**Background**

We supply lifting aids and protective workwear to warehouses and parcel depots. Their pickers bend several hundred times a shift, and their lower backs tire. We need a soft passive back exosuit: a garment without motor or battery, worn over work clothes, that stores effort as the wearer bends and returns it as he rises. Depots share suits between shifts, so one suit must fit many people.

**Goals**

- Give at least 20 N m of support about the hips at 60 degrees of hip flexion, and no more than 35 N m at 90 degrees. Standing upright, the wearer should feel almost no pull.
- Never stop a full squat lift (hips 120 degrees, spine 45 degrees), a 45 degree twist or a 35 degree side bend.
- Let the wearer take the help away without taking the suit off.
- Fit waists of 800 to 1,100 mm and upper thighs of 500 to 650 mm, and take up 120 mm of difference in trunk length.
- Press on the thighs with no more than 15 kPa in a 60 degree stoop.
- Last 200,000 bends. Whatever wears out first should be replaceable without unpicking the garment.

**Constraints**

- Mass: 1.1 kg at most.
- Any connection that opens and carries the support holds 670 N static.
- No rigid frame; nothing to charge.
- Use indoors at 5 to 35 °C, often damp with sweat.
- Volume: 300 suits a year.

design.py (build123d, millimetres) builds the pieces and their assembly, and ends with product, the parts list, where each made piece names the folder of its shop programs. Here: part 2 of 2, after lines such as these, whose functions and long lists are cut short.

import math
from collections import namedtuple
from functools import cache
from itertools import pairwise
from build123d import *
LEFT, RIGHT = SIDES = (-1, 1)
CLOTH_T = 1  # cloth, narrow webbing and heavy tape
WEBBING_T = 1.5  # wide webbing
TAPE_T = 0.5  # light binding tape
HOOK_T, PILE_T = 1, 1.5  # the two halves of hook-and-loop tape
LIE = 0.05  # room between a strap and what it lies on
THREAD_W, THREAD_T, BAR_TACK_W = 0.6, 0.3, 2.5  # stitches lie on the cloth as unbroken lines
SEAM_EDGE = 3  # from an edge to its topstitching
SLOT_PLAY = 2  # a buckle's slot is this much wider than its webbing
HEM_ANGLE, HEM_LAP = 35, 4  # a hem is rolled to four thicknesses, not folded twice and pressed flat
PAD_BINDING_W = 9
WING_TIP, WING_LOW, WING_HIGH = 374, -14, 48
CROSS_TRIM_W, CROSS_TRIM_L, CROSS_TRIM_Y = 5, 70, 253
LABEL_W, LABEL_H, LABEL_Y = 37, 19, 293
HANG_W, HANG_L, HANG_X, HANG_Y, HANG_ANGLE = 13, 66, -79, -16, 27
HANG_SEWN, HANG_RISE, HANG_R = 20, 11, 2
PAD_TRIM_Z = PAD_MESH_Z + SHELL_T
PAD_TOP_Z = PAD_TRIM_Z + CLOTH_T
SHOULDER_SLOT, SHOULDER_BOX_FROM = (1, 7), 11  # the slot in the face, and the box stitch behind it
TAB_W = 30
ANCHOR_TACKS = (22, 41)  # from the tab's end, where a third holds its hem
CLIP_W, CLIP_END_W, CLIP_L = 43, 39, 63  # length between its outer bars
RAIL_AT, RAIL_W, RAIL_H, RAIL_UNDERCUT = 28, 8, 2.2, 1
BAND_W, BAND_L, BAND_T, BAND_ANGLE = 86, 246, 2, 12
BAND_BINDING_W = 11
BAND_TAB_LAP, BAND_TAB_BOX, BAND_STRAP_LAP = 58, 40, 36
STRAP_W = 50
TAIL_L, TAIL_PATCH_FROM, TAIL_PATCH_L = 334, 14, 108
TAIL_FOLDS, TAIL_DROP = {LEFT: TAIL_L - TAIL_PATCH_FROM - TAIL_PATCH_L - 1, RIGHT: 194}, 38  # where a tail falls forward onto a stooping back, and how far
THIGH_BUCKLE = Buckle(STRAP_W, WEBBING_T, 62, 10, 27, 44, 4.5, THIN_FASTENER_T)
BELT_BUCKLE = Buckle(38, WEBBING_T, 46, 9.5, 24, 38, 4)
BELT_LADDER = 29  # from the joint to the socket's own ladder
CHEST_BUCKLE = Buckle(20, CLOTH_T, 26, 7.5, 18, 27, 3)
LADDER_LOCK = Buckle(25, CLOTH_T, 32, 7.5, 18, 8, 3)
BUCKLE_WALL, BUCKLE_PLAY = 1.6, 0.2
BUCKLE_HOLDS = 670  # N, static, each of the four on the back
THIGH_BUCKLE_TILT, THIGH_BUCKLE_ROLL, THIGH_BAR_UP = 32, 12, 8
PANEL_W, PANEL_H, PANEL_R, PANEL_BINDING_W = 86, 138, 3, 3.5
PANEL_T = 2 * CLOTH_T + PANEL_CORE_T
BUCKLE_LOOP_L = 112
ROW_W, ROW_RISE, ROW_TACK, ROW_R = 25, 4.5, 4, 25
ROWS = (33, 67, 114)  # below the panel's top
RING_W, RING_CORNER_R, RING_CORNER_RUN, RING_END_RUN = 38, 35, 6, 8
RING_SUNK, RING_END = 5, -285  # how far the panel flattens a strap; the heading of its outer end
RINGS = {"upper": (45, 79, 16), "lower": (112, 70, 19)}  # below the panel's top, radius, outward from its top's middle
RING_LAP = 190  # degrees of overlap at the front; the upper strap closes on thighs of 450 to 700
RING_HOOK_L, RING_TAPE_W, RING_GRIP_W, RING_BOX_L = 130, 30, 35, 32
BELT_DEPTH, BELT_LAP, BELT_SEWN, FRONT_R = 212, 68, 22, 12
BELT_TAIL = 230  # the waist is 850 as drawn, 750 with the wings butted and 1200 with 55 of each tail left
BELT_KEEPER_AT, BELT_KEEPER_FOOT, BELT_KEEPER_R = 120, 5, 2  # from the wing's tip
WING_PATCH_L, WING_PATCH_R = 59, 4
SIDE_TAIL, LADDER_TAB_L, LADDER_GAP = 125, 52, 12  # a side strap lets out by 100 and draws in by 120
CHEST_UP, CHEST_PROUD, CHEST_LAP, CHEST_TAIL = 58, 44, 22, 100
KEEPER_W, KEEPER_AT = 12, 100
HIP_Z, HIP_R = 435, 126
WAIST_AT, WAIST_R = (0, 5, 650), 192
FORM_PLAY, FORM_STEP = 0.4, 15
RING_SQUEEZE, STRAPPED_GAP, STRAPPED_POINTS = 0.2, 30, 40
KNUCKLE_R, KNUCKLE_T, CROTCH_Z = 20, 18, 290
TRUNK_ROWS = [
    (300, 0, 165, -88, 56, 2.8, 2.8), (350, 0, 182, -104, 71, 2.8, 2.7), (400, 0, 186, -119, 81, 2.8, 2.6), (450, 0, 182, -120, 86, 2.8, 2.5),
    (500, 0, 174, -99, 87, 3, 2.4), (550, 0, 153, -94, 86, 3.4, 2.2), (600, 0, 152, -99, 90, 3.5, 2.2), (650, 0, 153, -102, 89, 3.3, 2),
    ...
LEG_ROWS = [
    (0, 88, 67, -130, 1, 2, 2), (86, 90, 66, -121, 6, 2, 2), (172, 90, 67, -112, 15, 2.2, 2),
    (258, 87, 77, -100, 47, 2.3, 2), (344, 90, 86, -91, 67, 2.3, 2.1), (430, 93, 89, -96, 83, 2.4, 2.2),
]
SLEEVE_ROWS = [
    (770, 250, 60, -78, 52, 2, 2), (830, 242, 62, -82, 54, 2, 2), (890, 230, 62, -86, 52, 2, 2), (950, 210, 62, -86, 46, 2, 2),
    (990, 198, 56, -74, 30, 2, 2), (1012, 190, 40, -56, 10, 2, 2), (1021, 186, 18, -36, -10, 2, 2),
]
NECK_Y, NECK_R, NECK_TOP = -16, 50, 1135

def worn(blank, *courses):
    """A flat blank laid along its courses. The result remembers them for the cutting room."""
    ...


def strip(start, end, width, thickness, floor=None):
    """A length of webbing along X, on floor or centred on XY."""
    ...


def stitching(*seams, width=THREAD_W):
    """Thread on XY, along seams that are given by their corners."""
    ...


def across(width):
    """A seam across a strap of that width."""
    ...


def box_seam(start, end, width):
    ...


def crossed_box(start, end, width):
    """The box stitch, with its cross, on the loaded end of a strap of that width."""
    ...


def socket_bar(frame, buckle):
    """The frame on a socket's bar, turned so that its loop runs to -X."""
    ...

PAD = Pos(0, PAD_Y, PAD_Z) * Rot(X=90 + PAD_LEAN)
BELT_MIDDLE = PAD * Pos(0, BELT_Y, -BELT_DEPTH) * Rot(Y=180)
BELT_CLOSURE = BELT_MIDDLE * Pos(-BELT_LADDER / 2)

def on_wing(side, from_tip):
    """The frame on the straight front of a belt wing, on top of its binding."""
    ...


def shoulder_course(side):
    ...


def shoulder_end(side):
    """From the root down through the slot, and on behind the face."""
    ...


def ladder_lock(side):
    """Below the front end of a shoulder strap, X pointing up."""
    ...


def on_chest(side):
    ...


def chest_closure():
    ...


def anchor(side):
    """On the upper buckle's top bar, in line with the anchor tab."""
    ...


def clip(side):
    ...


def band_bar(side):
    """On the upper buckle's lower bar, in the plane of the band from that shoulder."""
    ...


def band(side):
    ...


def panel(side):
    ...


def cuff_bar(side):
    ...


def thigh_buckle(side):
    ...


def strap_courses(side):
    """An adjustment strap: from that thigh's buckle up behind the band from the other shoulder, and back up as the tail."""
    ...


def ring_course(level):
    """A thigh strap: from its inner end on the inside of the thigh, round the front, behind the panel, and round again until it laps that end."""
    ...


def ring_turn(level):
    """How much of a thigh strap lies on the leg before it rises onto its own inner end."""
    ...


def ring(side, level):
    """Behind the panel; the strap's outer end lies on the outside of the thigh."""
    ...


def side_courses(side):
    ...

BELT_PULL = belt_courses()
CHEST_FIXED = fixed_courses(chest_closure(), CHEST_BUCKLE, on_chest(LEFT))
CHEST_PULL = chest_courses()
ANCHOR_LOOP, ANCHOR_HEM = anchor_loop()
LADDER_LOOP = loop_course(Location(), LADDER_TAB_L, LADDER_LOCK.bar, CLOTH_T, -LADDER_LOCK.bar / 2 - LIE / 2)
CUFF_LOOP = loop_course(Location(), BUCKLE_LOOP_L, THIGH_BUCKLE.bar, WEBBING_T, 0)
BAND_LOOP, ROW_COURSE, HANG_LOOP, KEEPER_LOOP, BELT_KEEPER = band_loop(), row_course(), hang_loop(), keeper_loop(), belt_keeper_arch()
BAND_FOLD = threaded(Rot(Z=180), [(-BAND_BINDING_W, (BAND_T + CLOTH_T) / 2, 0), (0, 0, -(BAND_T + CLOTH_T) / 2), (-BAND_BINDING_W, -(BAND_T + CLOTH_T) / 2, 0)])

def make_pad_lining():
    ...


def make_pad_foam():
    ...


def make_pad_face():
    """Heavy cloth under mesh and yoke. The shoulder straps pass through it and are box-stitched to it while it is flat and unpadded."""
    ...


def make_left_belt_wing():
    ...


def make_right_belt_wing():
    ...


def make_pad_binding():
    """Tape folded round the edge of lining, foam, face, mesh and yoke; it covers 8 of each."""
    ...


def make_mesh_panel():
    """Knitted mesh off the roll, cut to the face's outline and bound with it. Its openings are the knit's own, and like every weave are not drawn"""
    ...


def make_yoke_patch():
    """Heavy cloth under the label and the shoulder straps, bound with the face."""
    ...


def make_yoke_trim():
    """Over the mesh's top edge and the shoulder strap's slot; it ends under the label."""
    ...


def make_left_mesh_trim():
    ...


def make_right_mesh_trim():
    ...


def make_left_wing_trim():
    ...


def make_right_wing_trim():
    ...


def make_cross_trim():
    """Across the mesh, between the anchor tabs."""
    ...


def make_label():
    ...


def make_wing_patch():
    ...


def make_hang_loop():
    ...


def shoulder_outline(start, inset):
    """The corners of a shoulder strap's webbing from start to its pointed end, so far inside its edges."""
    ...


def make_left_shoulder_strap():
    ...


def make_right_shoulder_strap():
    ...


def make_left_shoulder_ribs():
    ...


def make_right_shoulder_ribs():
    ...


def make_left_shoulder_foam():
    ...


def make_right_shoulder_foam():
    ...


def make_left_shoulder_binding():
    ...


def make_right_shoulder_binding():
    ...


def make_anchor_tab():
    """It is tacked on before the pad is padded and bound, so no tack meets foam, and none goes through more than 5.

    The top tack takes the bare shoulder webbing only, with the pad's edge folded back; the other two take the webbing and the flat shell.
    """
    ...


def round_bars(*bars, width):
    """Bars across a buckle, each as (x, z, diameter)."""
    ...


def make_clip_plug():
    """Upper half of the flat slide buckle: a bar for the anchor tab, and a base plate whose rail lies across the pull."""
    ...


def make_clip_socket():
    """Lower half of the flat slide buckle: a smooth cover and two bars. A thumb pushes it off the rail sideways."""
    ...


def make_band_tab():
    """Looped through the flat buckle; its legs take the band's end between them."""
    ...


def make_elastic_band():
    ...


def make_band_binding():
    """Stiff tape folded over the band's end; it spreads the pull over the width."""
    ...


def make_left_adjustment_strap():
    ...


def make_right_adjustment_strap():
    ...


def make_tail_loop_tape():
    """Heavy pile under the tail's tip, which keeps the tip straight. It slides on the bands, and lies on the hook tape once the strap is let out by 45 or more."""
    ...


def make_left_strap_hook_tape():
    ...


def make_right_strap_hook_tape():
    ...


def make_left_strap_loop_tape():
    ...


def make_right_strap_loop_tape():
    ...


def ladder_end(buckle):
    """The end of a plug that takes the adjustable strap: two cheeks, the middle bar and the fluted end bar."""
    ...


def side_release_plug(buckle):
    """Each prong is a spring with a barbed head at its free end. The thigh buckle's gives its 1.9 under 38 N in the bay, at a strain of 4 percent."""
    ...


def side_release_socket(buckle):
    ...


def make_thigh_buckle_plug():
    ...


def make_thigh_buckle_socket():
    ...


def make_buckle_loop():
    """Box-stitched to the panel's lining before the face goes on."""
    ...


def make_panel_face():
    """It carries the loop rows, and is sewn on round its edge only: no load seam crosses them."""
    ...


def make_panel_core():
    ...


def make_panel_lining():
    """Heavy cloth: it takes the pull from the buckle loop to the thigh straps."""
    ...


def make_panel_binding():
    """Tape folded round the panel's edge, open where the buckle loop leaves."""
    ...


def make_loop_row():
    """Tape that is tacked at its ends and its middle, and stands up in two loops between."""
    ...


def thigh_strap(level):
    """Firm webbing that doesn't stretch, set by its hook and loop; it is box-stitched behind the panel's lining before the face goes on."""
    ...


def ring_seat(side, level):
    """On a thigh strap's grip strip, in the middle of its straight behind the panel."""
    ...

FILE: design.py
def ring_loop_tape(level):
    return worn(strip(SEAM_EDGE, math.radians(RING_LAP) * RINGS[level][1], RING_TAPE_W, PILE_T, WEBBING_T / 2), ring_course(level))


def ring_hook_tape(level):
    course = ring_course(level)
    return worn(strip(course.length - RING_HOOK_L, course.length - SEAM_EDGE, RING_TAPE_W, HOOK_T, -WEBBING_T / 2 - HOOK_T), course)


def grip_strip(level):
    """Round the thigh up to the lap. Thin, and nearly as wide as its strap, so that it doesn't dig in."""
    course = ring_course(level)
    return worn(strip(SEAM_EDGE, ring_turn(level), RING_GRIP_W, TAPE_T, -WEBBING_T / 2 - TAPE_T), course)


def make_upper_thigh_strap():
    return thigh_strap("upper")


def make_lower_thigh_strap():
    return thigh_strap("lower")


def make_upper_loop_tape():
    return ring_loop_tape("upper")


def make_lower_loop_tape():
    return ring_loop_tape("lower")


def make_upper_hook_tape():
    return ring_hook_tape("upper")


def make_lower_hook_tape():
    return ring_hook_tape("lower")


def make_upper_grip_strip():
    return grip_strip("upper")


def make_lower_grip_strip():
    return grip_strip("lower")


# The front of the harness

def make_belt_strap():
    run, tail = BELT_PULL
    return worn(strip(-tail.length, run.level_with(on_wing(RIGHT, BELT_LAP)), BELT_BUCKLE.strap, WEBBING_T), run, tail)


def make_belt_keeper():
    return worn(strip(0, BELT_KEEPER.length, KEEPER_W, CLOTH_T), BELT_KEEPER)


def make_belt_buckle_plug():
    return side_release_plug(BELT_BUCKLE)


def make_belt_buckle_socket():
    """It ends in a ladder like the plug's, so that the belt is drawn in from both sides."""
    with BuildPart() as socket:
        add(side_release_socket(BELT_BUCKLE))
        split(bisect_by=Plane.YZ.offset(BELT_LADDER + 1), keep=Keep.BOTTOM)
        with Locations(Pos(BELT_LADDER) * Rot(Z=180)):
            add(ladder_end(BELT_BUCKLE))
    return socket.part


def make_chest_fixed_strap():
    under, over = CHEST_FIXED
    end = on_chest(LEFT) * Pos(0, CHEST_LAP)
    return worn(strip(-over.level_with(end), under.level_with(end), CHEST_BUCKLE.strap, CLOTH_T), under, over)


def make_chest_pull_strap():
    run, tail = CHEST_PULL
    end = run.level_with(on_chest(RIGHT) * Pos(0, -CHEST_LAP))
    return worn(strip(-tail.length, end, CHEST_BUCKLE.strap, CLOTH_T), run, tail)


def make_chest_buckle_plug():
    return side_release_plug(CHEST_BUCKLE)


def make_chest_buckle_socket():
    return side_release_socket(CHEST_BUCKLE)


def make_ladder_tab():
    return worn(strip(0, LADDER_LOOP.length, LADDER_LOCK.strap, CLOTH_T), LADDER_LOOP)


def make_ladder_lock():
    buckle = LADDER_LOCK
    slot = buckle.strap + SLOT_PLAY
    with BuildPart() as lock:
        add(ladder_end(buckle))
        with BuildSketch(Plane.XZ):
            Polygon((-BUCKLE_PLAY, -buckle.height / 2), (buckle.socket, -buckle.bar / 2), (buckle.socket, buckle.bar / 2), (-BUCKLE_PLAY, buckle.height / 2), align=None)
        extrude(amount=buckle.width / 2, both=True)
        Box(buckle.socket, slot, buckle.height, align=(Align.MIN, Align.CENTER, Align.CENTER), mode=Mode.SUBTRACT)
        extrude(round_bars((buckle.socket - buckle.bar / 2, 0, buckle.bar), width=slot), amount=slot)
    return lock.part


def side_strap(side):
    run, tail = side_courses(side)
    return worn(strip(-tail.length, run.length, LADDER_LOCK.strap, CLOTH_T), run, tail)


def make_left_side_strap():
    return side_strap(LEFT)


def make_right_side_strap():
    return side_strap(RIGHT)


def make_keeper():
    return worn(strip(0, KEEPER_LOOP.length, KEEPER_W, TAPE_T), KEEPER_LOOP)


# Stitching: lockstitch in thread of 45 N, 35 stitches in 100, placed by the sewing machine's template; no cloth is scored or marked for it.
# Edge seams, and the tacks on the hems at the front, are sewn likewise but not drawn

def make_anchor_tack():
    """A bar tack of 42 stitches; at half the strength of its thread it holds 1400 N."""
    return stitching(across(TAB_W), width=BAR_TACK_W)


def make_shoulder_stitching():
    """Through the webbing's end and the pad's face, 2 thick in all."""
    box = shoulder_outline(-SHOULDER_BOX_FROM, SEAM_EDGE)
    return stitching(box + box[:1], [box[0], box[3]], [box[2], box[5]])


def make_band_tab_stitching():
    return crossed_box(SEAM_EDGE, BAND_TAB_BOX, TAB_W)


def make_band_foot_stitching():
    """Through the band into the strap behind it, with a ball-point needle that parts the rubber threads. Only the corner stitches are drawn going through"""
    start, end = BAND_L - BAND_STRAP_LAP + SEAM_EDGE, BAND_L - BAND_BINDING_W - SEAM_EDGE
    with BuildPart() as thread:
        add(crossed_box(start, end, STRAP_W))
        with BuildSketch():
            with Locations(((start + end) / 2, 0)):
                with GridLocations(end - start, STRAP_W - 2 * SEAM_EDGE, 2, 2):
                    Rectangle(THREAD_W, THREAD_W)
        extrude(amount=-BAND_T - LIE)
    return thread.part


def make_band_binding_stitching():
    return stitching(across(BAND_W))


def make_tail_stitching():
    return stitching(across(STRAP_W))


def make_row_tack():
    return stitching(across(ROW_W + SEAM_EDGE), width=BAR_TACK_W / 2)


def make_panel_stitching():
    """Down the middle of the panel's face and over its three rows, which it parts into loops."""
    with BuildPart() as thread:
        add(strip(PANEL_BINDING_W + 1, PANEL_H - PANEL_BINDING_W - 1, BAR_TACK_W / 2, THREAD_T, 0))
        for row in ROWS:
            add(strip(row - ROW_W / 2 - THREAD_T, row + ROW_W / 2 + THREAD_T, BAR_TACK_W / 2, CLOTH_T + THREAD_T, 0))
            add(strip(row - ROW_W / 2, row + ROW_W / 2, BAR_TACK_W, CLOTH_T, 0), mode=Mode.SUBTRACT)
    return thread.part


def make_label_stitching():
    return stitching(box_seam((SEAM_EDGE - LABEL_W) / 2, (LABEL_W - SEAM_EDGE) / 2, LABEL_H - SEAM_EDGE))


def make_hang_loop_tack():
    return stitching(across(HANG_W + SEAM_EDGE))


def make_buckle_loop_stitching():
    return crossed_box(SEAM_EDGE, BUCKLE_LOOP_L - 2 * THIGH_BAR_UP, STRAP_W)


def make_thigh_strap_stitching():
    return crossed_box(-RING_BOX_L / 2, RING_BOX_L / 2, RING_W)


def make_ladder_tab_stitching():
    return crossed_box(SEAM_EDGE, LADDER_TAB_L - 1.5 * LADDER_GAP, LADDER_LOCK.strap)


def make_belt_stitching():
    """Through the belt strap's end, the side strap's end under it, and the wing."""
    return crossed_box(SEAM_EDGE - BELT_SEWN / 2, BELT_SEWN / 2 - SEAM_EDGE, BELT_BUCKLE.strap)


def make_chest_stitching():
    return crossed_box(SEAM_EDGE - CHEST_LAP, CHEST_LAP - SEAM_EDGE, CHEST_BUCKLE.strap)


# The wearer

def figure(rows, side=RIGHT):
    """A smooth body through level sections; a fullness of 2 is an ellipse, and more is squarer."""
    sections = []
    for z, x, half, back, front, *fullness in rows:
        points = []
        for turn in map(math.radians, range(0, 360, FORM_STEP)):
            across, along, power = math.cos(turn), math.sin(turn), fullness[turn < math.pi]
            reach = (abs(across) ** power + abs(along) ** power) ** (-1 / power)
            points.append(Vector(side * x + half * reach * across, (back + front + (front - back) * reach * along) / 2, z))
        sections.append(Wire(Edge.make_spline(points, periodic=True, parameters=list(range(len(points) + 1)))))
    return Solid.make_loft(sections)


def hip_barrel(radius):
    return Solid.make_cylinder(radius, 4 * WAIST_R, Plane((-2 * WAIST_R, 0, HIP_Z), z_dir=(1, 0, 0)))


def waist_ball(radius):
    return Solid.make_sphere(radius, Plane(WAIST_AT, x_dir=(0, 0, 1), z_dir=(0, 1, 0)))


def strapped(side, level):
    """The trouser leg where a thigh strap draws it tight."""
    course, turn = ring_course(level), ring_turn(level)
    inside = [(course.at(turn * k / STRAPPED_POINTS) * Pos(0, -RING_W / 2, RING_SQUEEZE - WEBBING_T / 2)).position for k in range(STRAPPED_POINTS + 1)]
    eye = Face(Wire(Edge.make_spline(inside, periodic=True)))
    return Solid.extrude(eye, Plane(course.frame).y_dir * RING_W).moved(ring(side, level) * course.frame.inverse())


def strap_room(side, level):
    """A disc a little larger than a thigh strap."""
    radius = RINGS[level][1]
    disc = Solid.make_cylinder(radius + 2 * RING_SUNK, RING_W, Plane((0, -RING_W / 2, RING_SUNK - radius), z_dir=(0, 1, 0)))
    return disc.moved(ring(side, level) * ring_course(level).frame.inverse())


def make_form_legs():
    with BuildPart() as legs:
        add([figure(LEG_ROWS, side) for side in SIDES])
        add([strap_room(side, level) for side in SIDES for level in RINGS], mode=Mode.SUBTRACT)
        add([strapped(side, level) for side in SIDES for level in RINGS])
        add(hip_barrel(HIP_R + FORM_PLAY), mode=Mode.SUBTRACT)
        with BuildSketch(Plane.YZ):  # the knuckle that the hips turn on
            SlotCenterPoint((0, (CROTCH_Z + KNUCKLE_R + HIP_Z) / 2), (0, HIP_Z), 2 * KNUCKLE_R)
        extrude(amount=KNUCKLE_T / 2, both=True)
    return legs.part


def make_form_hips():
    with BuildPart() as hips:
        add(figure(TRUNK_ROWS))
        split(bisect_by=Plane.XY.offset(WAIST_AT[2]), keep=Keep.BOTTOM)
        add(waist_ball(WAIST_R + FORM_PLAY), mode=Mode.SUBTRACT)
        with BuildSketch(Plane.YZ):
            with Locations((0, HIP_Z)):
                Circle(HIP_R)
                Rectangle(2 * HIP_R, 2 * HIP_R, align=(Align.CENTER, Align.MIN))
        extrude(amount=2 * WAIST_R, both=True, mode=Mode.INTERSECT)
        with BuildSketch(Plane.YZ):  # the slot for the knuckle
            with Locations((-KNUCKLE_R - FORM_PLAY, HIP_Z + KNUCKLE_R + FORM_PLAY)):
                Rectangle(2 * HIP_R, 2 * HIP_R, align=(Align.MIN, Align.MAX))
        extrude(amount=KNUCKLE_T / 2 + FORM_PLAY, both=True, mode=Mode.SUBTRACT)
    return hips.part


def make_form_trunk():
    with BuildPart() as trunk:
        with Locations((0, 0, WAIST_AT[2])):
            Box(4 * WAIST_R, 4 * WAIST_R, 4 * WAIST_R, align=(Align.CENTER, Align.CENTER, Align.MIN))
        add(waist_ball(WAIST_R))
        add(figure(TRUNK_ROWS), mode=Mode.INTERSECT)
        add([figure(SLEEVE_ROWS, side) for side in SIDES])
        with BuildSketch(Plane.XY.offset(NECK_TOP)):
            with Locations((0, NECK_Y)):
                Circle(NECK_R)
        extrude(amount=-NECK_R)
    return trunk.part


if __name__ == "__main__":
    yoke_trim, anchor_tab, clip_plug, clip_socket = make_yoke_trim(), make_anchor_tab(), make_clip_plug(), make_clip_socket()
    band_tab, elastic_band, band_binding = make_band_tab(), make_elastic_band(), make_band_binding()
    tail_loop_tape, belt_strap, belt_keeper = make_tail_loop_tape(), make_belt_strap(), make_belt_keeper()
    thigh_buckle_plug, thigh_buckle_socket, buckle_loop = make_thigh_buckle_plug(), make_thigh_buckle_socket(), make_buckle_loop()
    panel_face, panel_core, panel_lining, panel_binding, loop_row = make_panel_face(), make_panel_core(), make_panel_lining(), make_panel_binding(), make_loop_row()
    upper_strap, upper_loop, upper_hook, upper_grip = make_upper_thigh_strap(), make_upper_loop_tape(), make_upper_hook_tape(), make_upper_grip_strip()
    lower_strap, lower_loop, lower_hook, lower_grip = make_lower_thigh_strap(), make_lower_loop_tape(), make_lower_hook_tape(), make_lower_grip_strip()
    wing_patch, ladder_tab, lock, keeper = make_wing_patch(), make_ladder_tab(), make_ladder_lock(), make_keeper()
    anchor_tack, tab_box, foot_box, binding_seam = make_anchor_tack(), make_band_tab_stitching(), make_band_foot_stitching(), make_band_binding_stitching()
    tail_seam, row_tack, loop_box, ring_box, ladder_box = make_tail_stitching(), make_row_tack(), make_buckle_loop_stitching(), make_thigh_strap_stitching(), make_ladder_tab_stitching()
    hang_tack, belt_box, chest_box, shoulder_box, panel_seam = make_hang_loop_tack(), make_belt_stitching(), make_chest_stitching(), make_shoulder_stitching(), make_panel_stitching()
    anchor_seats = [ANCHOR_HEM.at(ANCHOR_HEM.length - HEM_LAP / 2) * Rot(X=180), *[ANCHOR_LOOP.at(along + TAPE_T) for along in ANCHOR_TACKS]]
    shoulder_seats = [shoulder_end(side).at(SHOULDER_BOX_FROM) * Rot(X=180) * Pos(SHOULDER_BOX_FROM) for side in SIDES]
    chest_seats = [strap.at(strap.level_with(on_chest(side))) * Rot(X=90 + 90 * side) for side, strap in zip(SIDES, (CHEST_FIXED[1], CHEST_PULL[0]))]
    hang = PAD * Pos(HANG_X, HANG_Y, PAD_TOP_Z) * Rot(Z=HANG_ANGLE - 90) * HANG_LOOP.frame
    runs, tails = zip(*(strap_courses(side) for side in SIDES))
    band_ends = (Location(), Pos(BAND_L) * Rot(Z=180))
    row_tacks = (ROW_TACK / 2, ROW_COURSE.length - ROW_TACK / 2)
    tail_seams = (TAIL_L - TAIL_PATCH_FROM - TAIL_PATCH_L + SEAM_EDGE / 2, TAIL_L - TAIL_PATCH_FROM - SEAM_EDGE / 2, tails[0].length - HEM_LAP / 2)  # both ends of the patch, and the hem

    # Of a pair, copy 1 is on the left and copy 2 on the right
    assembly = Compound(children=[
        PAD * make_pad_lining(),  # Pad lining-1
        PAD * make_pad_foam(),  # Pad foam-1
        PAD * make_pad_face(),  # Pad face-1
        PAD * make_left_belt_wing(),  # Left belt wing-1
        PAD * make_right_belt_wing(),  # Right belt wing-1
        PAD * make_pad_binding(),  # Pad binding-1
        PAD * make_mesh_panel(),  # Mesh panel-1
        PAD * make_yoke_patch(),  # Yoke patch-1
        *[PAD * Pos(Z=PAD_TRIM_Z + CLOTH_T / 2) * Rot(Y=90 - 90 * side) * Pos(Z=-CLOTH_T / 2) * yoke_trim for side in SIDES],  # Yoke trim
        PAD * make_left_mesh_trim(),  # Left mesh trim-1
        PAD * make_right_mesh_trim(),  # Right mesh trim-1
        PAD * make_left_wing_trim(),  # Left wing trim-1
        PAD * make_right_wing_trim(),  # Right wing trim-1
        PAD * Pos(0, CROSS_TRIM_Y, PAD_TRIM_Z) * make_cross_trim(),  # Cross trim-1
        PAD * Pos(0, LABEL_Y, PAD_TOP_Z) * make_label(),  # Label-1
        hang * make_hang_loop(),  # Hang loop-1
        shoulder_course(LEFT).frame * make_left_shoulder_strap(),  # Left shoulder strap-1
        shoulder_course(LEFT).frame * make_left_shoulder_ribs(),  # Left shoulder ribs-1
        shoulder_course(LEFT).frame * make_left_shoulder_foam(),  # Left shoulder foam-1
        shoulder_course(LEFT).frame * make_left_shoulder_binding(),  # Left shoulder binding-1
        shoulder_course(RIGHT).frame * make_right_shoulder_strap(),  # Right shoulder strap-1
        shoulder_course(RIGHT).frame * make_right_shoulder_ribs(),  # Right shoulder ribs-1
        shoulder_course(RIGHT).frame * make_right_shoulder_foam(),  # Right shoulder foam-1
        shoulder_course(RIGHT).frame * make_right_shoulder_binding(),  # Right shoulder binding-1
        *[anchor(side) * ANCHOR_LOOP.frame * anchor_tab for side in SIDES],  # Anchor tab
        *[clip(side) * clip_plug for side in SIDES],  # Clip plug
        *[clip(side) * clip_socket for side in SIDES],  # Clip socket
        *[band_bar(side) * BAND_LOOP.frame * band_tab for side in SIDES],  # Band tab
        *[band(side) * elastic_band for side in SIDES],  # Elastic band
        *[band(side) * end * BAND_FOLD.frame * band_binding for end in band_ends for side in SIDES],  # Band binding
        runs[0].frame * make_left_adjustment_strap(),  # Left adjustment strap-1
        runs[1].frame * make_right_adjustment_strap(),  # Right adjustment strap-1
        *[tail.at(TAIL_L - TAIL_PATCH_FROM - TAIL_PATCH_L / 2) * Pos(Z=-WEBBING_T / 2) * Rot(X=180) * tail_loop_tape for tail in tails],  # Tail loop tape
        runs[0].frame * make_left_strap_hook_tape(),  # Left strap hook tape-1
        runs[1].frame * make_right_strap_hook_tape(),  # Right strap hook tape-1
        runs[0].frame * make_left_strap_loop_tape(),  # Left strap loop tape-1
        runs[1].frame * make_right_strap_loop_tape(),  # Right strap loop tape-1
        *[thigh_buckle(side) * thigh_buckle_plug for side in SIDES],  # Thigh buckle plug
        *[thigh_buckle(side) * thigh_buckle_socket for side in SIDES],  # Thigh buckle socket
        *[cuff_bar(side) * Rot(Z=180) * CUFF_LOOP.frame * buckle_loop for side in SIDES],  # Buckle loop
        *[panel(side) * panel_face for side in SIDES],  # Panel face
        *[panel(side) * Pos(Z=-PANEL_T / 2) * Rot(X=90 - 90 * side) * panel_core for side in SIDES],  # Panel core
        *[panel(side) * panel_lining for side in SIDES],  # Panel lining
        *[panel(side) * panel_binding for side in SIDES],  # Panel binding
        *[panel(side) * Pos(row) * ROW_COURSE.frame * loop_row for row in ROWS for side in SIDES],  # Loop row
        *[ring(side, "upper") * upper_strap for side in SIDES],  # Upper thigh strap
        *[ring(side, "upper") * upper_loop for side in SIDES],  # Upper loop tape
        *[ring(side, "upper") * upper_hook for side in SIDES],  # Upper hook tape
        *[ring(side, "upper") * upper_grip for side in SIDES],  # Upper grip strip
        *[ring(side, "lower") * lower_strap for side in SIDES],  # Lower thigh strap
        *[ring(side, "lower") * lower_loop for side in SIDES],  # Lower loop tape
        *[ring(side, "lower") * lower_hook for side in SIDES],  # Lower hook tape
        *[ring(side, "lower") * lower_grip for side in SIDES],  # Lower grip strip
        *[on_wing(side, PAD_BINDING_W + WING_PATCH_L / 2) * Pos(Z=-CLOTH_T) * wing_patch for side in SIDES],  # Wing patch
        *[BELT_MIDDLE * Rot(Z=90 - 90 * side) * BELT_MIDDLE.inverse() * BELT_PULL[0].frame * belt_strap for side in SIDES],  # Belt strap
        *[on_wing(side, BELT_KEEPER_AT) * BELT_KEEPER.frame * belt_keeper for side in SIDES],  # Belt keeper
        BELT_CLOSURE * make_belt_buckle_plug(),  # Belt buckle plug-1
        BELT_CLOSURE * make_belt_buckle_socket(),  # Belt buckle socket-1
        CHEST_FIXED[0].frame * make_chest_fixed_strap(),  # Chest fixed strap-1
        CHEST_PULL[0].frame * make_chest_pull_strap(),  # Chest pull strap-1
        chest_closure() * make_chest_buckle_plug(),  # Chest buckle plug-1
        chest_closure() * make_chest_buckle_socket(),  # Chest buckle socket-1
        *[socket_bar(ladder_lock(side), LADDER_LOCK) * LADDER_LOOP.frame * ladder_tab for side in SIDES],  # Ladder tab
        *[ladder_lock(side) * lock for side in SIDES],  # Ladder lock
        side_courses(LEFT)[0].frame * make_left_side_strap(),  # Left side strap-1
        side_courses(RIGHT)[0].frame * make_right_side_strap(),  # Right side strap-1
        *[side_courses(side)[1].at(KEEPER_AT) * Pos(Z=-(CLOTH_T + LIE) / 2) * KEEPER_LOOP.frame * keeper for side in SIDES],  # Keeper
        *[anchor(side) * seat * Pos(Z=CLOTH_T / 2) * anchor_tack for seat in anchor_seats for side in SIDES],  # Anchor tack
        *[seat * Pos(Z=WEBBING_T / 2) * shoulder_box for seat in shoulder_seats],  # Shoulder stitching
        *[band_bar(side) * BAND_LOOP.frame * Pos(Z=CLOTH_T / 2) * tab_box for side in SIDES],  # Band tab stitching
        *[band(-side) * Pos(Z=BAND_T / 2) * foot_box for side in SIDES],  # Band foot stitching
        *[band(side) * end * BAND_FOLD.frame * Pos(SEAM_EDGE / 2, 0, CLOTH_T / 2) * binding_seam for end in band_ends for side in SIDES],  # Band binding stitching
        *[tail.at(along) * Rot(X=180 * (along > TAIL_L)) * Pos(Z=WEBBING_T / 2) * tail_seam for along in tail_seams for tail in tails],  # Tail stitching
        *[panel(side) * Pos(row) * ROW_COURSE.at(along) * Pos(Z=CLOTH_T / 2) * row_tack for along in row_tacks for row in ROWS for side in SIDES],  # Row tack
        *[panel(side) * panel_seam for side in SIDES],  # Panel stitching
        PAD * Pos(0, LABEL_Y, PAD_TOP_Z + CLOTH_T) * make_label_stitching(),  # Label stitching-1
        *[hang * Pos(along, 0, CLOTH_T / 2) * hang_tack for along in (SEAM_EDGE, HANG_SEWN - SEAM_EDGE)],  # Hang loop tack
        *[cuff_bar(side) * Rot(Z=180) * CUFF_LOOP.frame * Pos(Z=WEBBING_T / 2) * loop_box for side in SIDES],  # Buckle loop stitching
        *[ring_seat(side, level) * ring_box for level in RINGS for side in SIDES],  # Thigh strap stitching
        *[socket_bar(ladder_lock(side), LADDER_LOCK) * LADDER_LOOP.frame * Pos(Z=CLOTH_T / 2) * ladder_box for side in SIDES],  # Ladder tab stitching
        *[on_wing(side, BELT_LAP - BELT_SEWN / 2) * Pos(Z=CLOTH_T + WEBBING_T) * belt_box for side in SIDES],  # Belt stitching
        *[seat * Pos(Z=CLOTH_T / 2) * chest_box for seat in chest_seats],  # Chest stitching
        make_form_legs(),  # Form legs-1
        make_form_hips(),  # Form hips-1
        make_form_trunk(),  # Form trunk-1
    ])

    def both(*names):
        return [f"{name}-{copy}" for name in names for copy in (1, 2)]

    def spot(place):
        return list(place.position)

    def way(place, local=(1, 0, 0)):
        return list((place * Pos(*local)).position - place.position)

    HANDS = ((1, "Left", LEFT), (2, "Right", RIGHT))
    OUT = (0, 0, 1)

    # Pieces
    def made(names, material, finish):
        return {name: {"folder": name.lower().replace(" ", "_"), "material": material, "finish": finish} for name in names}

    def bought(name, sold_as, material, grams, finish="#2a2c30 plastic", **more):
        return {name: {"bought": sold_as, "material": material, "finish": finish, "grams": grams, **more}}

    def handed(*names):
        return [f"{hand} {name}" for name in names for _, hand, _ in HANDS]

    def levels(*names):
        return [f"{level} {name}" for name in names for level in ("Upper", "Lower")]

    pieces = made(["Pad lining", "Pad face", "Yoke patch", "Yoke trim", "Cross trim", "Label", "Wing patch", "Anchor tab", "Band tab", "Band binding", "Tail loop tape",
                   "Buckle loop", "Panel face", "Panel lining", "Belt strap", "Belt keeper", "Chest fixed strap", "Chest pull strap", "Ladder tab",
                   "Keeper", *handed("belt wing", "mesh trim", "wing trim", "shoulder strap", "shoulder ribs", "adjustment strap", "strap hook tape", "strap loop tape", "side strap"),
                   *levels("thigh strap", "loop tape", "hook tape")], "fabric", "#1d1e21 fabric")
    pieces |= made(["Mesh panel"], "fabric", "#2b2b35 fabric") | made(["Loop row"], "fabric", "#282c33 fabric") | made(["Hang loop"], "fabric", "#e9e4c0 fabric")
    pieces |= made(["Pad foam", "Panel core", *handed("shoulder foam")], "foam", "#2a2a2c foam") | made(levels("grip strip"), "silicone", "#55585c rubber")
    pieces |= made(["Elastic band"], "rubber NR", "#8fb4da fabric")  # rubber threads woven into polyester
    for name, tape, grams in (("Pad binding", "30 mm, 2.1 m", 24), ("Left shoulder binding", "14 mm, 1.2 m", 5), ("Right shoulder binding", "14 mm, 1.2 m", 5), ("Panel binding", "14 mm, 0.4 m", 2)):
        pieces |= bought(name, f"polyester binding tape {tape}", "fabric", grams, "#222326 fabric")
    for name, sold_as, grams in (("Clip", "flat magnetic slide buckle for 30 mm webbing, 670 N", (10, 14)), ("Thigh buckle", "heavy squeeze buckle with ladder plug for 50 mm webbing, 1000 N", (17, 12)),
                                 ("Belt buckle", "squeeze buckle with a ladder at both ends for 38 mm webbing", (10, 13)), ("Chest buckle", "squeeze buckle with ladder plug for 20 mm webbing", (3, 3))):
        pieces |= bought(f"{name} plug", sold_as, "acetal (POM)", grams[0]) | bought(f"{name} socket", sold_as, "acetal (POM)", grams[1])
    pieces |= bought("Ladder lock", "ladder lock for 25 mm webbing", "acetal (POM)", 3.5)
    # Each kind of stitching: its grams, and the copies that its own copies are sewn into
    rows = [f"Loop row-{n}" for n in range(1, 2 * len(ROWS) + 1)]
    stitched = {"Anchor tack": (0.03, both("Anchor tab") * len(anchor_seats)), "Shoulder stitching": (0.1, handed("shoulder strap-1")), "Band tab stitching": (0.05, both("Band tab")),
                "Band foot stitching": (0.05, handed("adjustment strap-1")), "Band binding stitching": (0.02, [f"Band binding-{n}" for n in range(1, 5)]),
                "Tail stitching": (0.01, handed("adjustment strap-1") * len(tail_seams)), "Row tack": (0.01, rows * len(row_tacks)), "Panel stitching": (0.05, both("Panel face")),
                "Label stitching": (0.02, ["Label-1"]), "Hang loop tack": (0.003, ["Hang loop-1"] * 2), "Buckle loop stitching": (0.1, both("Buckle loop")),
                "Thigh strap stitching": (0.05, both(*levels("thigh strap"))), "Ladder tab stitching": (0.04, both("Ladder tab")),
                "Belt stitching": (0.04, both("Belt strap")), "Chest stitching": (0.04, ["Chest fixed strap-1", "Chest pull strap-1"])}
    threads = {f"{name}-{n}": host for name, (_, hosts) in stitched.items() for n, host in enumerate(hosts, 1)}
    shades = {"Hang loop tack": "#e9e4c0 fabric", "Band foot stitching": "#6f94bd fabric"}
    for name, (grams, _) in stitched.items():
        pieces |= bought(name, "bonded polyamide sewing thread, Tex 70", "fabric", grams, shades.get(name, "#34363b fabric"))

    def thread_on(*hosts):
        return [copy for copy, host in threads.items() if host in hosts]

    form_grams = {"Form legs": 600, "Form hips": 600, "Form trunk": 2400}
    for name, grams in form_grams.items():
        pieces |= bought(name, "display form with friction joints, dressed", "foam", grams, "#22365f fabric" if name == "Form trunk" else "#27407e fabric", prop=True)

    seams = [*[("Pad binding-1", layer) for layer in ("Pad lining-1", "Pad face-1", "Mesh panel-1", "Yoke patch-1")], ("Mesh panel-1", "Pad face-1"),
             ("Yoke patch-1", "Pad face-1"), ("Label-1", "Pad binding-1"), ("Hang loop-1", "Pad binding-1"), ("Cross trim-1", "Mesh panel-1"), *threads.items(),
             ("Chest fixed strap-1", "Left shoulder ribs-1"), ("Chest pull strap-1", "Right shoulder ribs-1")]
    eyes = [("Chest fixed strap-1", "Chest buckle socket-1")]  # the loop is sewn shut round the buckle's bar, not to it
    threadings = [("Belt strap-1", "Belt buckle socket-1"), ("Belt strap-2", "Belt buckle plug-1"), ("Chest pull strap-1", "Chest buckle plug-1")]

    for n, hand, _ in HANDS:
        shoulder, strap, other = f"{hand} shoulder strap-1", f"{hand} adjustment strap-1", 3 - n
        seams += [(f"{hand} belt wing-1", "Pad face-1"), (f"{hand} belt wing-1", "Pad binding-1"), (f"Wing patch-{n}", f"{hand} belt wing-1"), (f"Yoke trim-{n}", "Mesh panel-1"),
                  (f"{hand} mesh trim-1", "Mesh panel-1"), (f"{hand} wing trim-1", "Mesh panel-1"), (f"{hand} wing trim-1", f"{hand} belt wing-1"), (f"Yoke trim-{n}", "Yoke patch-1"), (f"Yoke trim-{n}", "Label-1"),
                  (shoulder, "Pad face-1"), (f"Anchor tab-{n}", f"{hand} shoulder ribs-1"), (f"Anchor tab-{n}", f"Yoke trim-{n}"),
                  *[(shoulder, part) for part in (f"{hand} shoulder foam-1", f"{hand} shoulder ribs-1", f"{hand} shoulder binding-1", f"Anchor tab-{n}", f"Ladder tab-{n}")],
                  *[(f"{hand} side strap-1", f"{part}-{n}") for part in ("Wing patch", "Belt strap")],
                  (f"Belt keeper-{n}", "Pad binding-1"), (f"Band tab-{n}", f"Band binding-{n}"),
                  *[(f"Elastic band-{n}", part) for part in (f"Band tab-{n}", f"Band binding-{n}", f"Band binding-{n + 2}")],
                  *[(strap, part) for part in (f"Elastic band-{other}", f"Band binding-{other + 2}", f"Tail loop tape-{n}", f"{hand} strap hook tape-1", f"{hand} strap loop tape-1")],
                  *[(f"{part}-{n}", f"Panel lining-{n}") for part in ("Buckle loop", "Panel binding")],
                  *[(f"Panel face-{n}", part) for part in (f"Panel core-{n}", f"Panel binding-{n}", *(f"Loop row-{n + 2 * k}" for k in range(len(ROWS))))]]
        eyes += [(f"{loop}-{n}", f"{bar}-{n}") for loop, bar in (("Ladder tab", "Ladder lock"), ("Anchor tab", "Clip plug"), ("Band tab", "Clip socket"), ("Buckle loop", "Thigh buckle socket"))]
        threadings += [(strap, f"Thigh buckle plug-{n}"), (f"{hand} side strap-1", f"Ladder lock-{n}"), (f"Keeper-{n}", f"{hand} side strap-1")]
        for level in ("Upper", "Lower"):
            seams += [(f"{level} thigh strap-{n}", f"{part}-{n}") for part in ("Panel lining", f"{level} loop tape", f"{level} hook tape", f"{level} grip strip")]

    trimmings = [*both("Yoke trim"), *handed("mesh trim-1", "wing trim-1"), "Cross trim-1"]
    pad = ["Pad lining-1", "Pad foam-1", "Pad face-1", "Left belt wing-1", "Right belt wing-1", "Pad binding-1", "Mesh panel-1", "Yoke patch-1", *both("Wing patch"), *trimmings, "Label-1", "Hang loop-1"]
    shoulders = [f"{hand} shoulder {part}-1" for _, hand, _ in HANDS for part in ("foam", "strap", "ribs", "binding")]
    front = [*both("Ladder lock", "Ladder tab", "Keeper"), "Left side strap-1", "Right side strap-1", *both("Belt strap", "Belt keeper"),
             "Chest fixed strap-1", "Chest pull strap-1", *[f"{name} buckle {half}-1" for name in ("Belt", "Chest") for half in ("socket", "plug")]]
    bodies = {"legs": ["Form legs-1"], "hips": ["Form hips-1"], "trunk": ["Form trunk-1", *pad, *shoulders, *front, *both("Anchor tab", "Clip plug")]}
    releases, flaps, bands = [], [], []
    for (n, hand, side), tail in zip(HANDS, tails):
        name, opposite = hand.lower(), "right" if side == LEFT else "left"
        bodies[f"{name} band head"] = [f"Clip socket-{n}", f"Band tab-{n}", f"Band binding-{n}", f"Elastic band-{n}"]
        bodies[f"{name} strap"] = [f"Thigh buckle plug-{n}", f"{hand} adjustment strap-1", f"Tail loop tape-{n}", f"{hand} strap hook tape-1", f"{hand} strap loop tape-1", f"Band binding-{5 - n}"]
        releases += [{"name": f"{name} clip", "type": "slide", "on": "trunk", "moves": f"{name} band head", "at": spot(clip(side) * Pos(RAIL_AT)), "axis": way(clip(side), (0, side, 0)),
                      "range": [0, CLIP_W], "comes_out": True, "holds_by": [f"Clip plug-{n}", f"Clip socket-{n}"]},
                     {"name": f"{name} thigh buckle", "type": "slide", "on": "legs", "moves": f"{name} strap", "at": spot(thigh_buckle(side)), "axis": way(thigh_buckle(side), (-1, 0, 0)),
                      "range": [0, THIGH_BUCKLE.socket], "comes_out": True, "holds_by": [f"Thigh buckle plug-{n}", f"Thigh buckle socket-{n}"]}]
        root = tail.at(TAIL_FOLDS[side])
        flaps += [{"name": f"{name} tail", "of": f"{hand} adjustment strap-1", "box": [[-2 * TAIL_L, -TAIL_L, -TAIL_L], [(tail.frame.inverse() * root).position.X, TAIL_L, TAIL_L]],
                   "at": spot(root), "axis": way(root, (0, -1, 0)), "range": [0, TAIL_DROP], "with": [f"Tail loop tape-{n}", *[f"Tail stitching-{n + 2 * k}" for k in range(len(tail_seams))]],
                   "after": {"hip": 60} | ({"right tail": TAIL_DROP} if side == LEFT else {})}]
        bands += [{"copy": f"Elastic band-{n}", "from": [f"{name} band head", spot(band(side))], "to": [f"{opposite} strap", spot(band(side) * Pos(BAND_L))]}]
    for copies in bodies.values():
        copies += thread_on(*copies)

    def first(*copies):
        return {"put": list(copies)}

    def put(copy, source, travel=60):
        return {"put": [copy], "from": source, "travel": travel}

    def laid(copy, how="wound"):
        return {"put": [copy], "in_place": how}

    def sewn(*hosts):
        return [laid(copy, "threaded") for copy in thread_on(*hosts)]

    def looped(name, buckle, *straps):
        return {"group": name, "steps": [first(*buckle), *[laid(strap, "threaded") for strap in straps]]}

    back, down = way(PAD, OUT), way(PAD, (0, -1, 0))
    shell = [first("Pad face-1"), put("Yoke patch-1", back)]
    for _, hand, _ in HANDS:  # a shoulder strap's end goes through the face, and is box-stitched to it before the mesh covers the seam
        steps = [first(f"{hand} shoulder strap-1"), *[laid(f"{hand} shoulder {part}-1") for part in ("ribs", "foam", "binding")]]
        shell += [{"group": f"{hand} shoulder", "steps": steps}, laid(f"@{hand} shoulder", "threaded"), *sewn(f"{hand} shoulder strap-1")]
    shell += [*[put(copy, down, WING_TIP) for copy in ("Mesh panel-1", *handed("belt wing-1"))], *[put(copy, down if "Yoke" in copy else back) for copy in trimmings],
              *[put(f"Wing patch-{n}", way(on_wing(side, 0), OUT)) for n, _, side in HANDS]]
    order = [first(*(f"{name}-1" for name in form_grams)), {"group": "shell", "steps": shell}, laid("@shell", "opened")]
    for n, hand, _ in HANDS:
        order += [looped(f"{hand} anchor", [f"Clip plug-{n}"], f"Anchor tab-{n}"), put(f"@{hand} anchor", back), *sewn(f"Anchor tab-{n}")]
    order += [{"group": "padding", "steps": [first("Pad lining-1"), put("Pad foam-1", down, WING_TIP)]}, laid("@padding", "opened"),
              laid("Pad binding-1"), put("Label-1", back), put("Hang loop-1", back), *sewn("Label-1", "Hang loop-1")]
    for n, hand, side in HANDS:
        order += [looped(f"{hand} ladder", [f"Ladder lock-{n}"], f"Ladder tab-{n}"), put(f"@{hand} ladder", way(ladder_lock(side), OUT)), *sewn(f"Ladder tab-{n}"),
                  laid(f"{hand} side strap-1", "threaded"), laid(f"Keeper-{n}")]
    for name, straps in (("Belt", both("Belt strap")), ("Chest", ["Chest fixed strap-1", "Chest pull strap-1"])):
        order += [looped(name, [f"{name} buckle socket-1", f"{name} buckle plug-1"], *straps), put(f"@{name}", [0, 1, 0], BELT_TAIL), *sewn(*straps)]
    order += [put(f"Belt keeper-{n}", way(on_wing(side, BELT_KEEPER_AT), OUT)) for n, _, side in HANDS]
    for n, hand, side in HANDS:  # the load seams of a cuff are sewn on its bare lining; the face, with its rows, then covers them
        face, rear, own_rows = way(panel(side), OUT), way(panel(side), (0, 0, -1)), rows[n - 1::2]
        steps = [first(f"Panel lining-{n}")]
        for level in ("Upper", "Lower"):
            tapes = [laid(f"{level} {part}-{n}") for part in ("loop tape", "hook tape", "grip strip")]
            steps += [{"group": f"{hand} {level} ring", "steps": [first(f"{level} thigh strap-{n}"), *tapes]}, put(f"@{hand} {level} ring", rear), *sewn(f"{level} thigh strap-{n}")]
        order += [{"group": f"{hand} cuff", "steps": steps}, laid(f"@{hand} cuff"),
                  looped(f"{hand} eye", [f"Thigh buckle socket-{n}"], f"Buckle loop-{n}"), put(f"@{hand} eye", face), *sewn(f"Buckle loop-{n}"), put(f"Panel core-{n}", face),
                  {"group": f"{hand} face", "steps": [first(f"Panel face-{n}"), *[put(row, face) for row in own_rows], *sewn(*own_rows, f"Panel face-{n}")]}, put(f"@{hand} face", face),
                  laid(f"Panel binding-{n}"), put(f"Thigh buckle plug-{n}", way(thigh_buckle(side), (-1, 0, 0)), THIGH_BUCKLE.socket)]
    for n, hand, side in HANDS:
        steps = [first(f"Elastic band-{n}"), put(f"Band binding-{n}", way(band(side), (-1, 0, 0))), put(f"Band binding-{n + 2}", way(band(side))), *sewn(f"Band binding-{n}", f"Band binding-{n + 2}"),
                 looped(f"{hand} head", [f"Clip socket-{n}"], f"Band tab-{n}"), put(f"@{hand} head", way(band(side), (0, 1, 0)), BAND_W), *sewn(f"Band tab-{n}")]
        order += [{"group": f"{hand} band", "steps": steps}, put(f"@{hand} band", way(clip(side), (0, side, 0)), CLIP_W)]
    for n, hand, _ in reversed(HANDS):  # a strap is threaded tip first, with its tapes on and its hem still open
        steps = [first(f"{hand} adjustment strap-1"), *[laid(tape, "threaded") for tape in (f"{hand} strap loop tape-1", f"{hand} strap hook tape-1", f"Tail loop tape-{n}")]]
        order += [{"group": f"{hand} strap", "steps": steps}, laid(f"@{hand} strap", "threaded"), *sewn(f"{hand} adjustment strap-1")]

    def pose(hip, lean=0, turn=0, tilt=0, seconds=1):
        drop = round(TAIL_DROP * (hip / 60) ** (2 / 3))
        return {"move": {"hip": hip, "waist.lean": lean, "waist.turn": turn, "waist.tilt": tilt, "left tail": drop, "right tail": drop}, "seconds": seconds}

    product = {
        "name": "Textile lumbar exosuit",
        "yearly": 300,
        "pieces": pieces,
        "bodies": bodies,
        "joins": [[a, b, how] for how, pairs in (("sew", seams + eyes), ("tie", threadings)) for a, b in pairs],
        "joints": [  # the suit limits none of the wearer's movements: hip and waist have his ranges, and his spine is one ball
            {"name": "hip", "type": "hinge", "on": "legs", "moves": "hips", "at": [0, 0, HIP_Z], "axis": [-1, 0, 0], "range": [-15, 90], "holds_by": ["Form legs-1", "Form hips-1"]},
            {"name": "waist", "type": "ball", "on": "hips", "moves": "trunk", "at": list(WAIST_AT), "axis": [0, 0, 1],
             "range": {"tilt": [-35, 35], "lean": [-25, 25], "turn": [-45, 45]}, "holds_by": ["Form hips-1", "Form trunk-1"]},
            *releases,
        ],
        "limbs": flaps[::-1],
        # The bands are just taut when he stands, and pull 130 behind the hip and 140 behind the waist; the cuff lifts, and the shoulder gives 1 for 8 N.
        # Stoops of 30, 60 and 90 degrees stretch the 158 between a band's seams by 53, 108 and 168: it pulls 52, 87 and 109 N, and the pair gives 14, 23 and 28 N m.
        # A lift from the floor adds 25 degrees of spine: 142 percent and 127 N. A squat lift, with 120 at the hip and 45 in the spine, takes 208 percent and 166 N.
        # With 50 in the spine, a full twist and the strap drawn right in, one band reaches 270 percent and 210 N, of the 300 percent that it bears.
        # The thigh straps don't stretch, and are worn at 15 N, which is 5 kPa; the flesh under them gives 1 mm of girth for 1.4 N.
        # The pull leaves the panel by its friction and by four limp strap legs, which slant until they carry it, at a friction of 0.4 on a taper of 7.6 degrees.
        # At 87, 127 and 210 N the panel lifts by 17, 26 and 41, and each strap pulls 29, 39 and 59 N: 10, 14 and 21 kPa for as long as that stoop lasts.
        # The front of the straps stays put, and their hook and loop holds 270 N.
        "springs": bands,
        "slings": [[spring["copy"], spring["from"][0], spring["to"][0]] for spring in bands],
        "drives": [],  # the suit is passive: the wearer moves it, and the bands give back what he puts in
        "order": order,
        "show": [pose(60, lean=15, seconds=1.6), pose(35, turn=25), pose(35, turn=-25, seconds=1.2), pose(20, tilt=15), pose(0, seconds=1.2)],
        "spec": {"grams": 950,
                 "loads": [{"on": f"{half}-{n}", "newtons": BUCKLE_HOLDS, "way": way(place(side), (sign, 0, 0))}
                           for half, place, sign in (("Clip socket", clip, 1), ("Thigh buckle plug", thigh_buckle, -1)) for n, _, side in HANDS]},
        "stands": False,
        "mounted": ["Form legs-1"],  # the wearer's legs go on down to the floor
    }
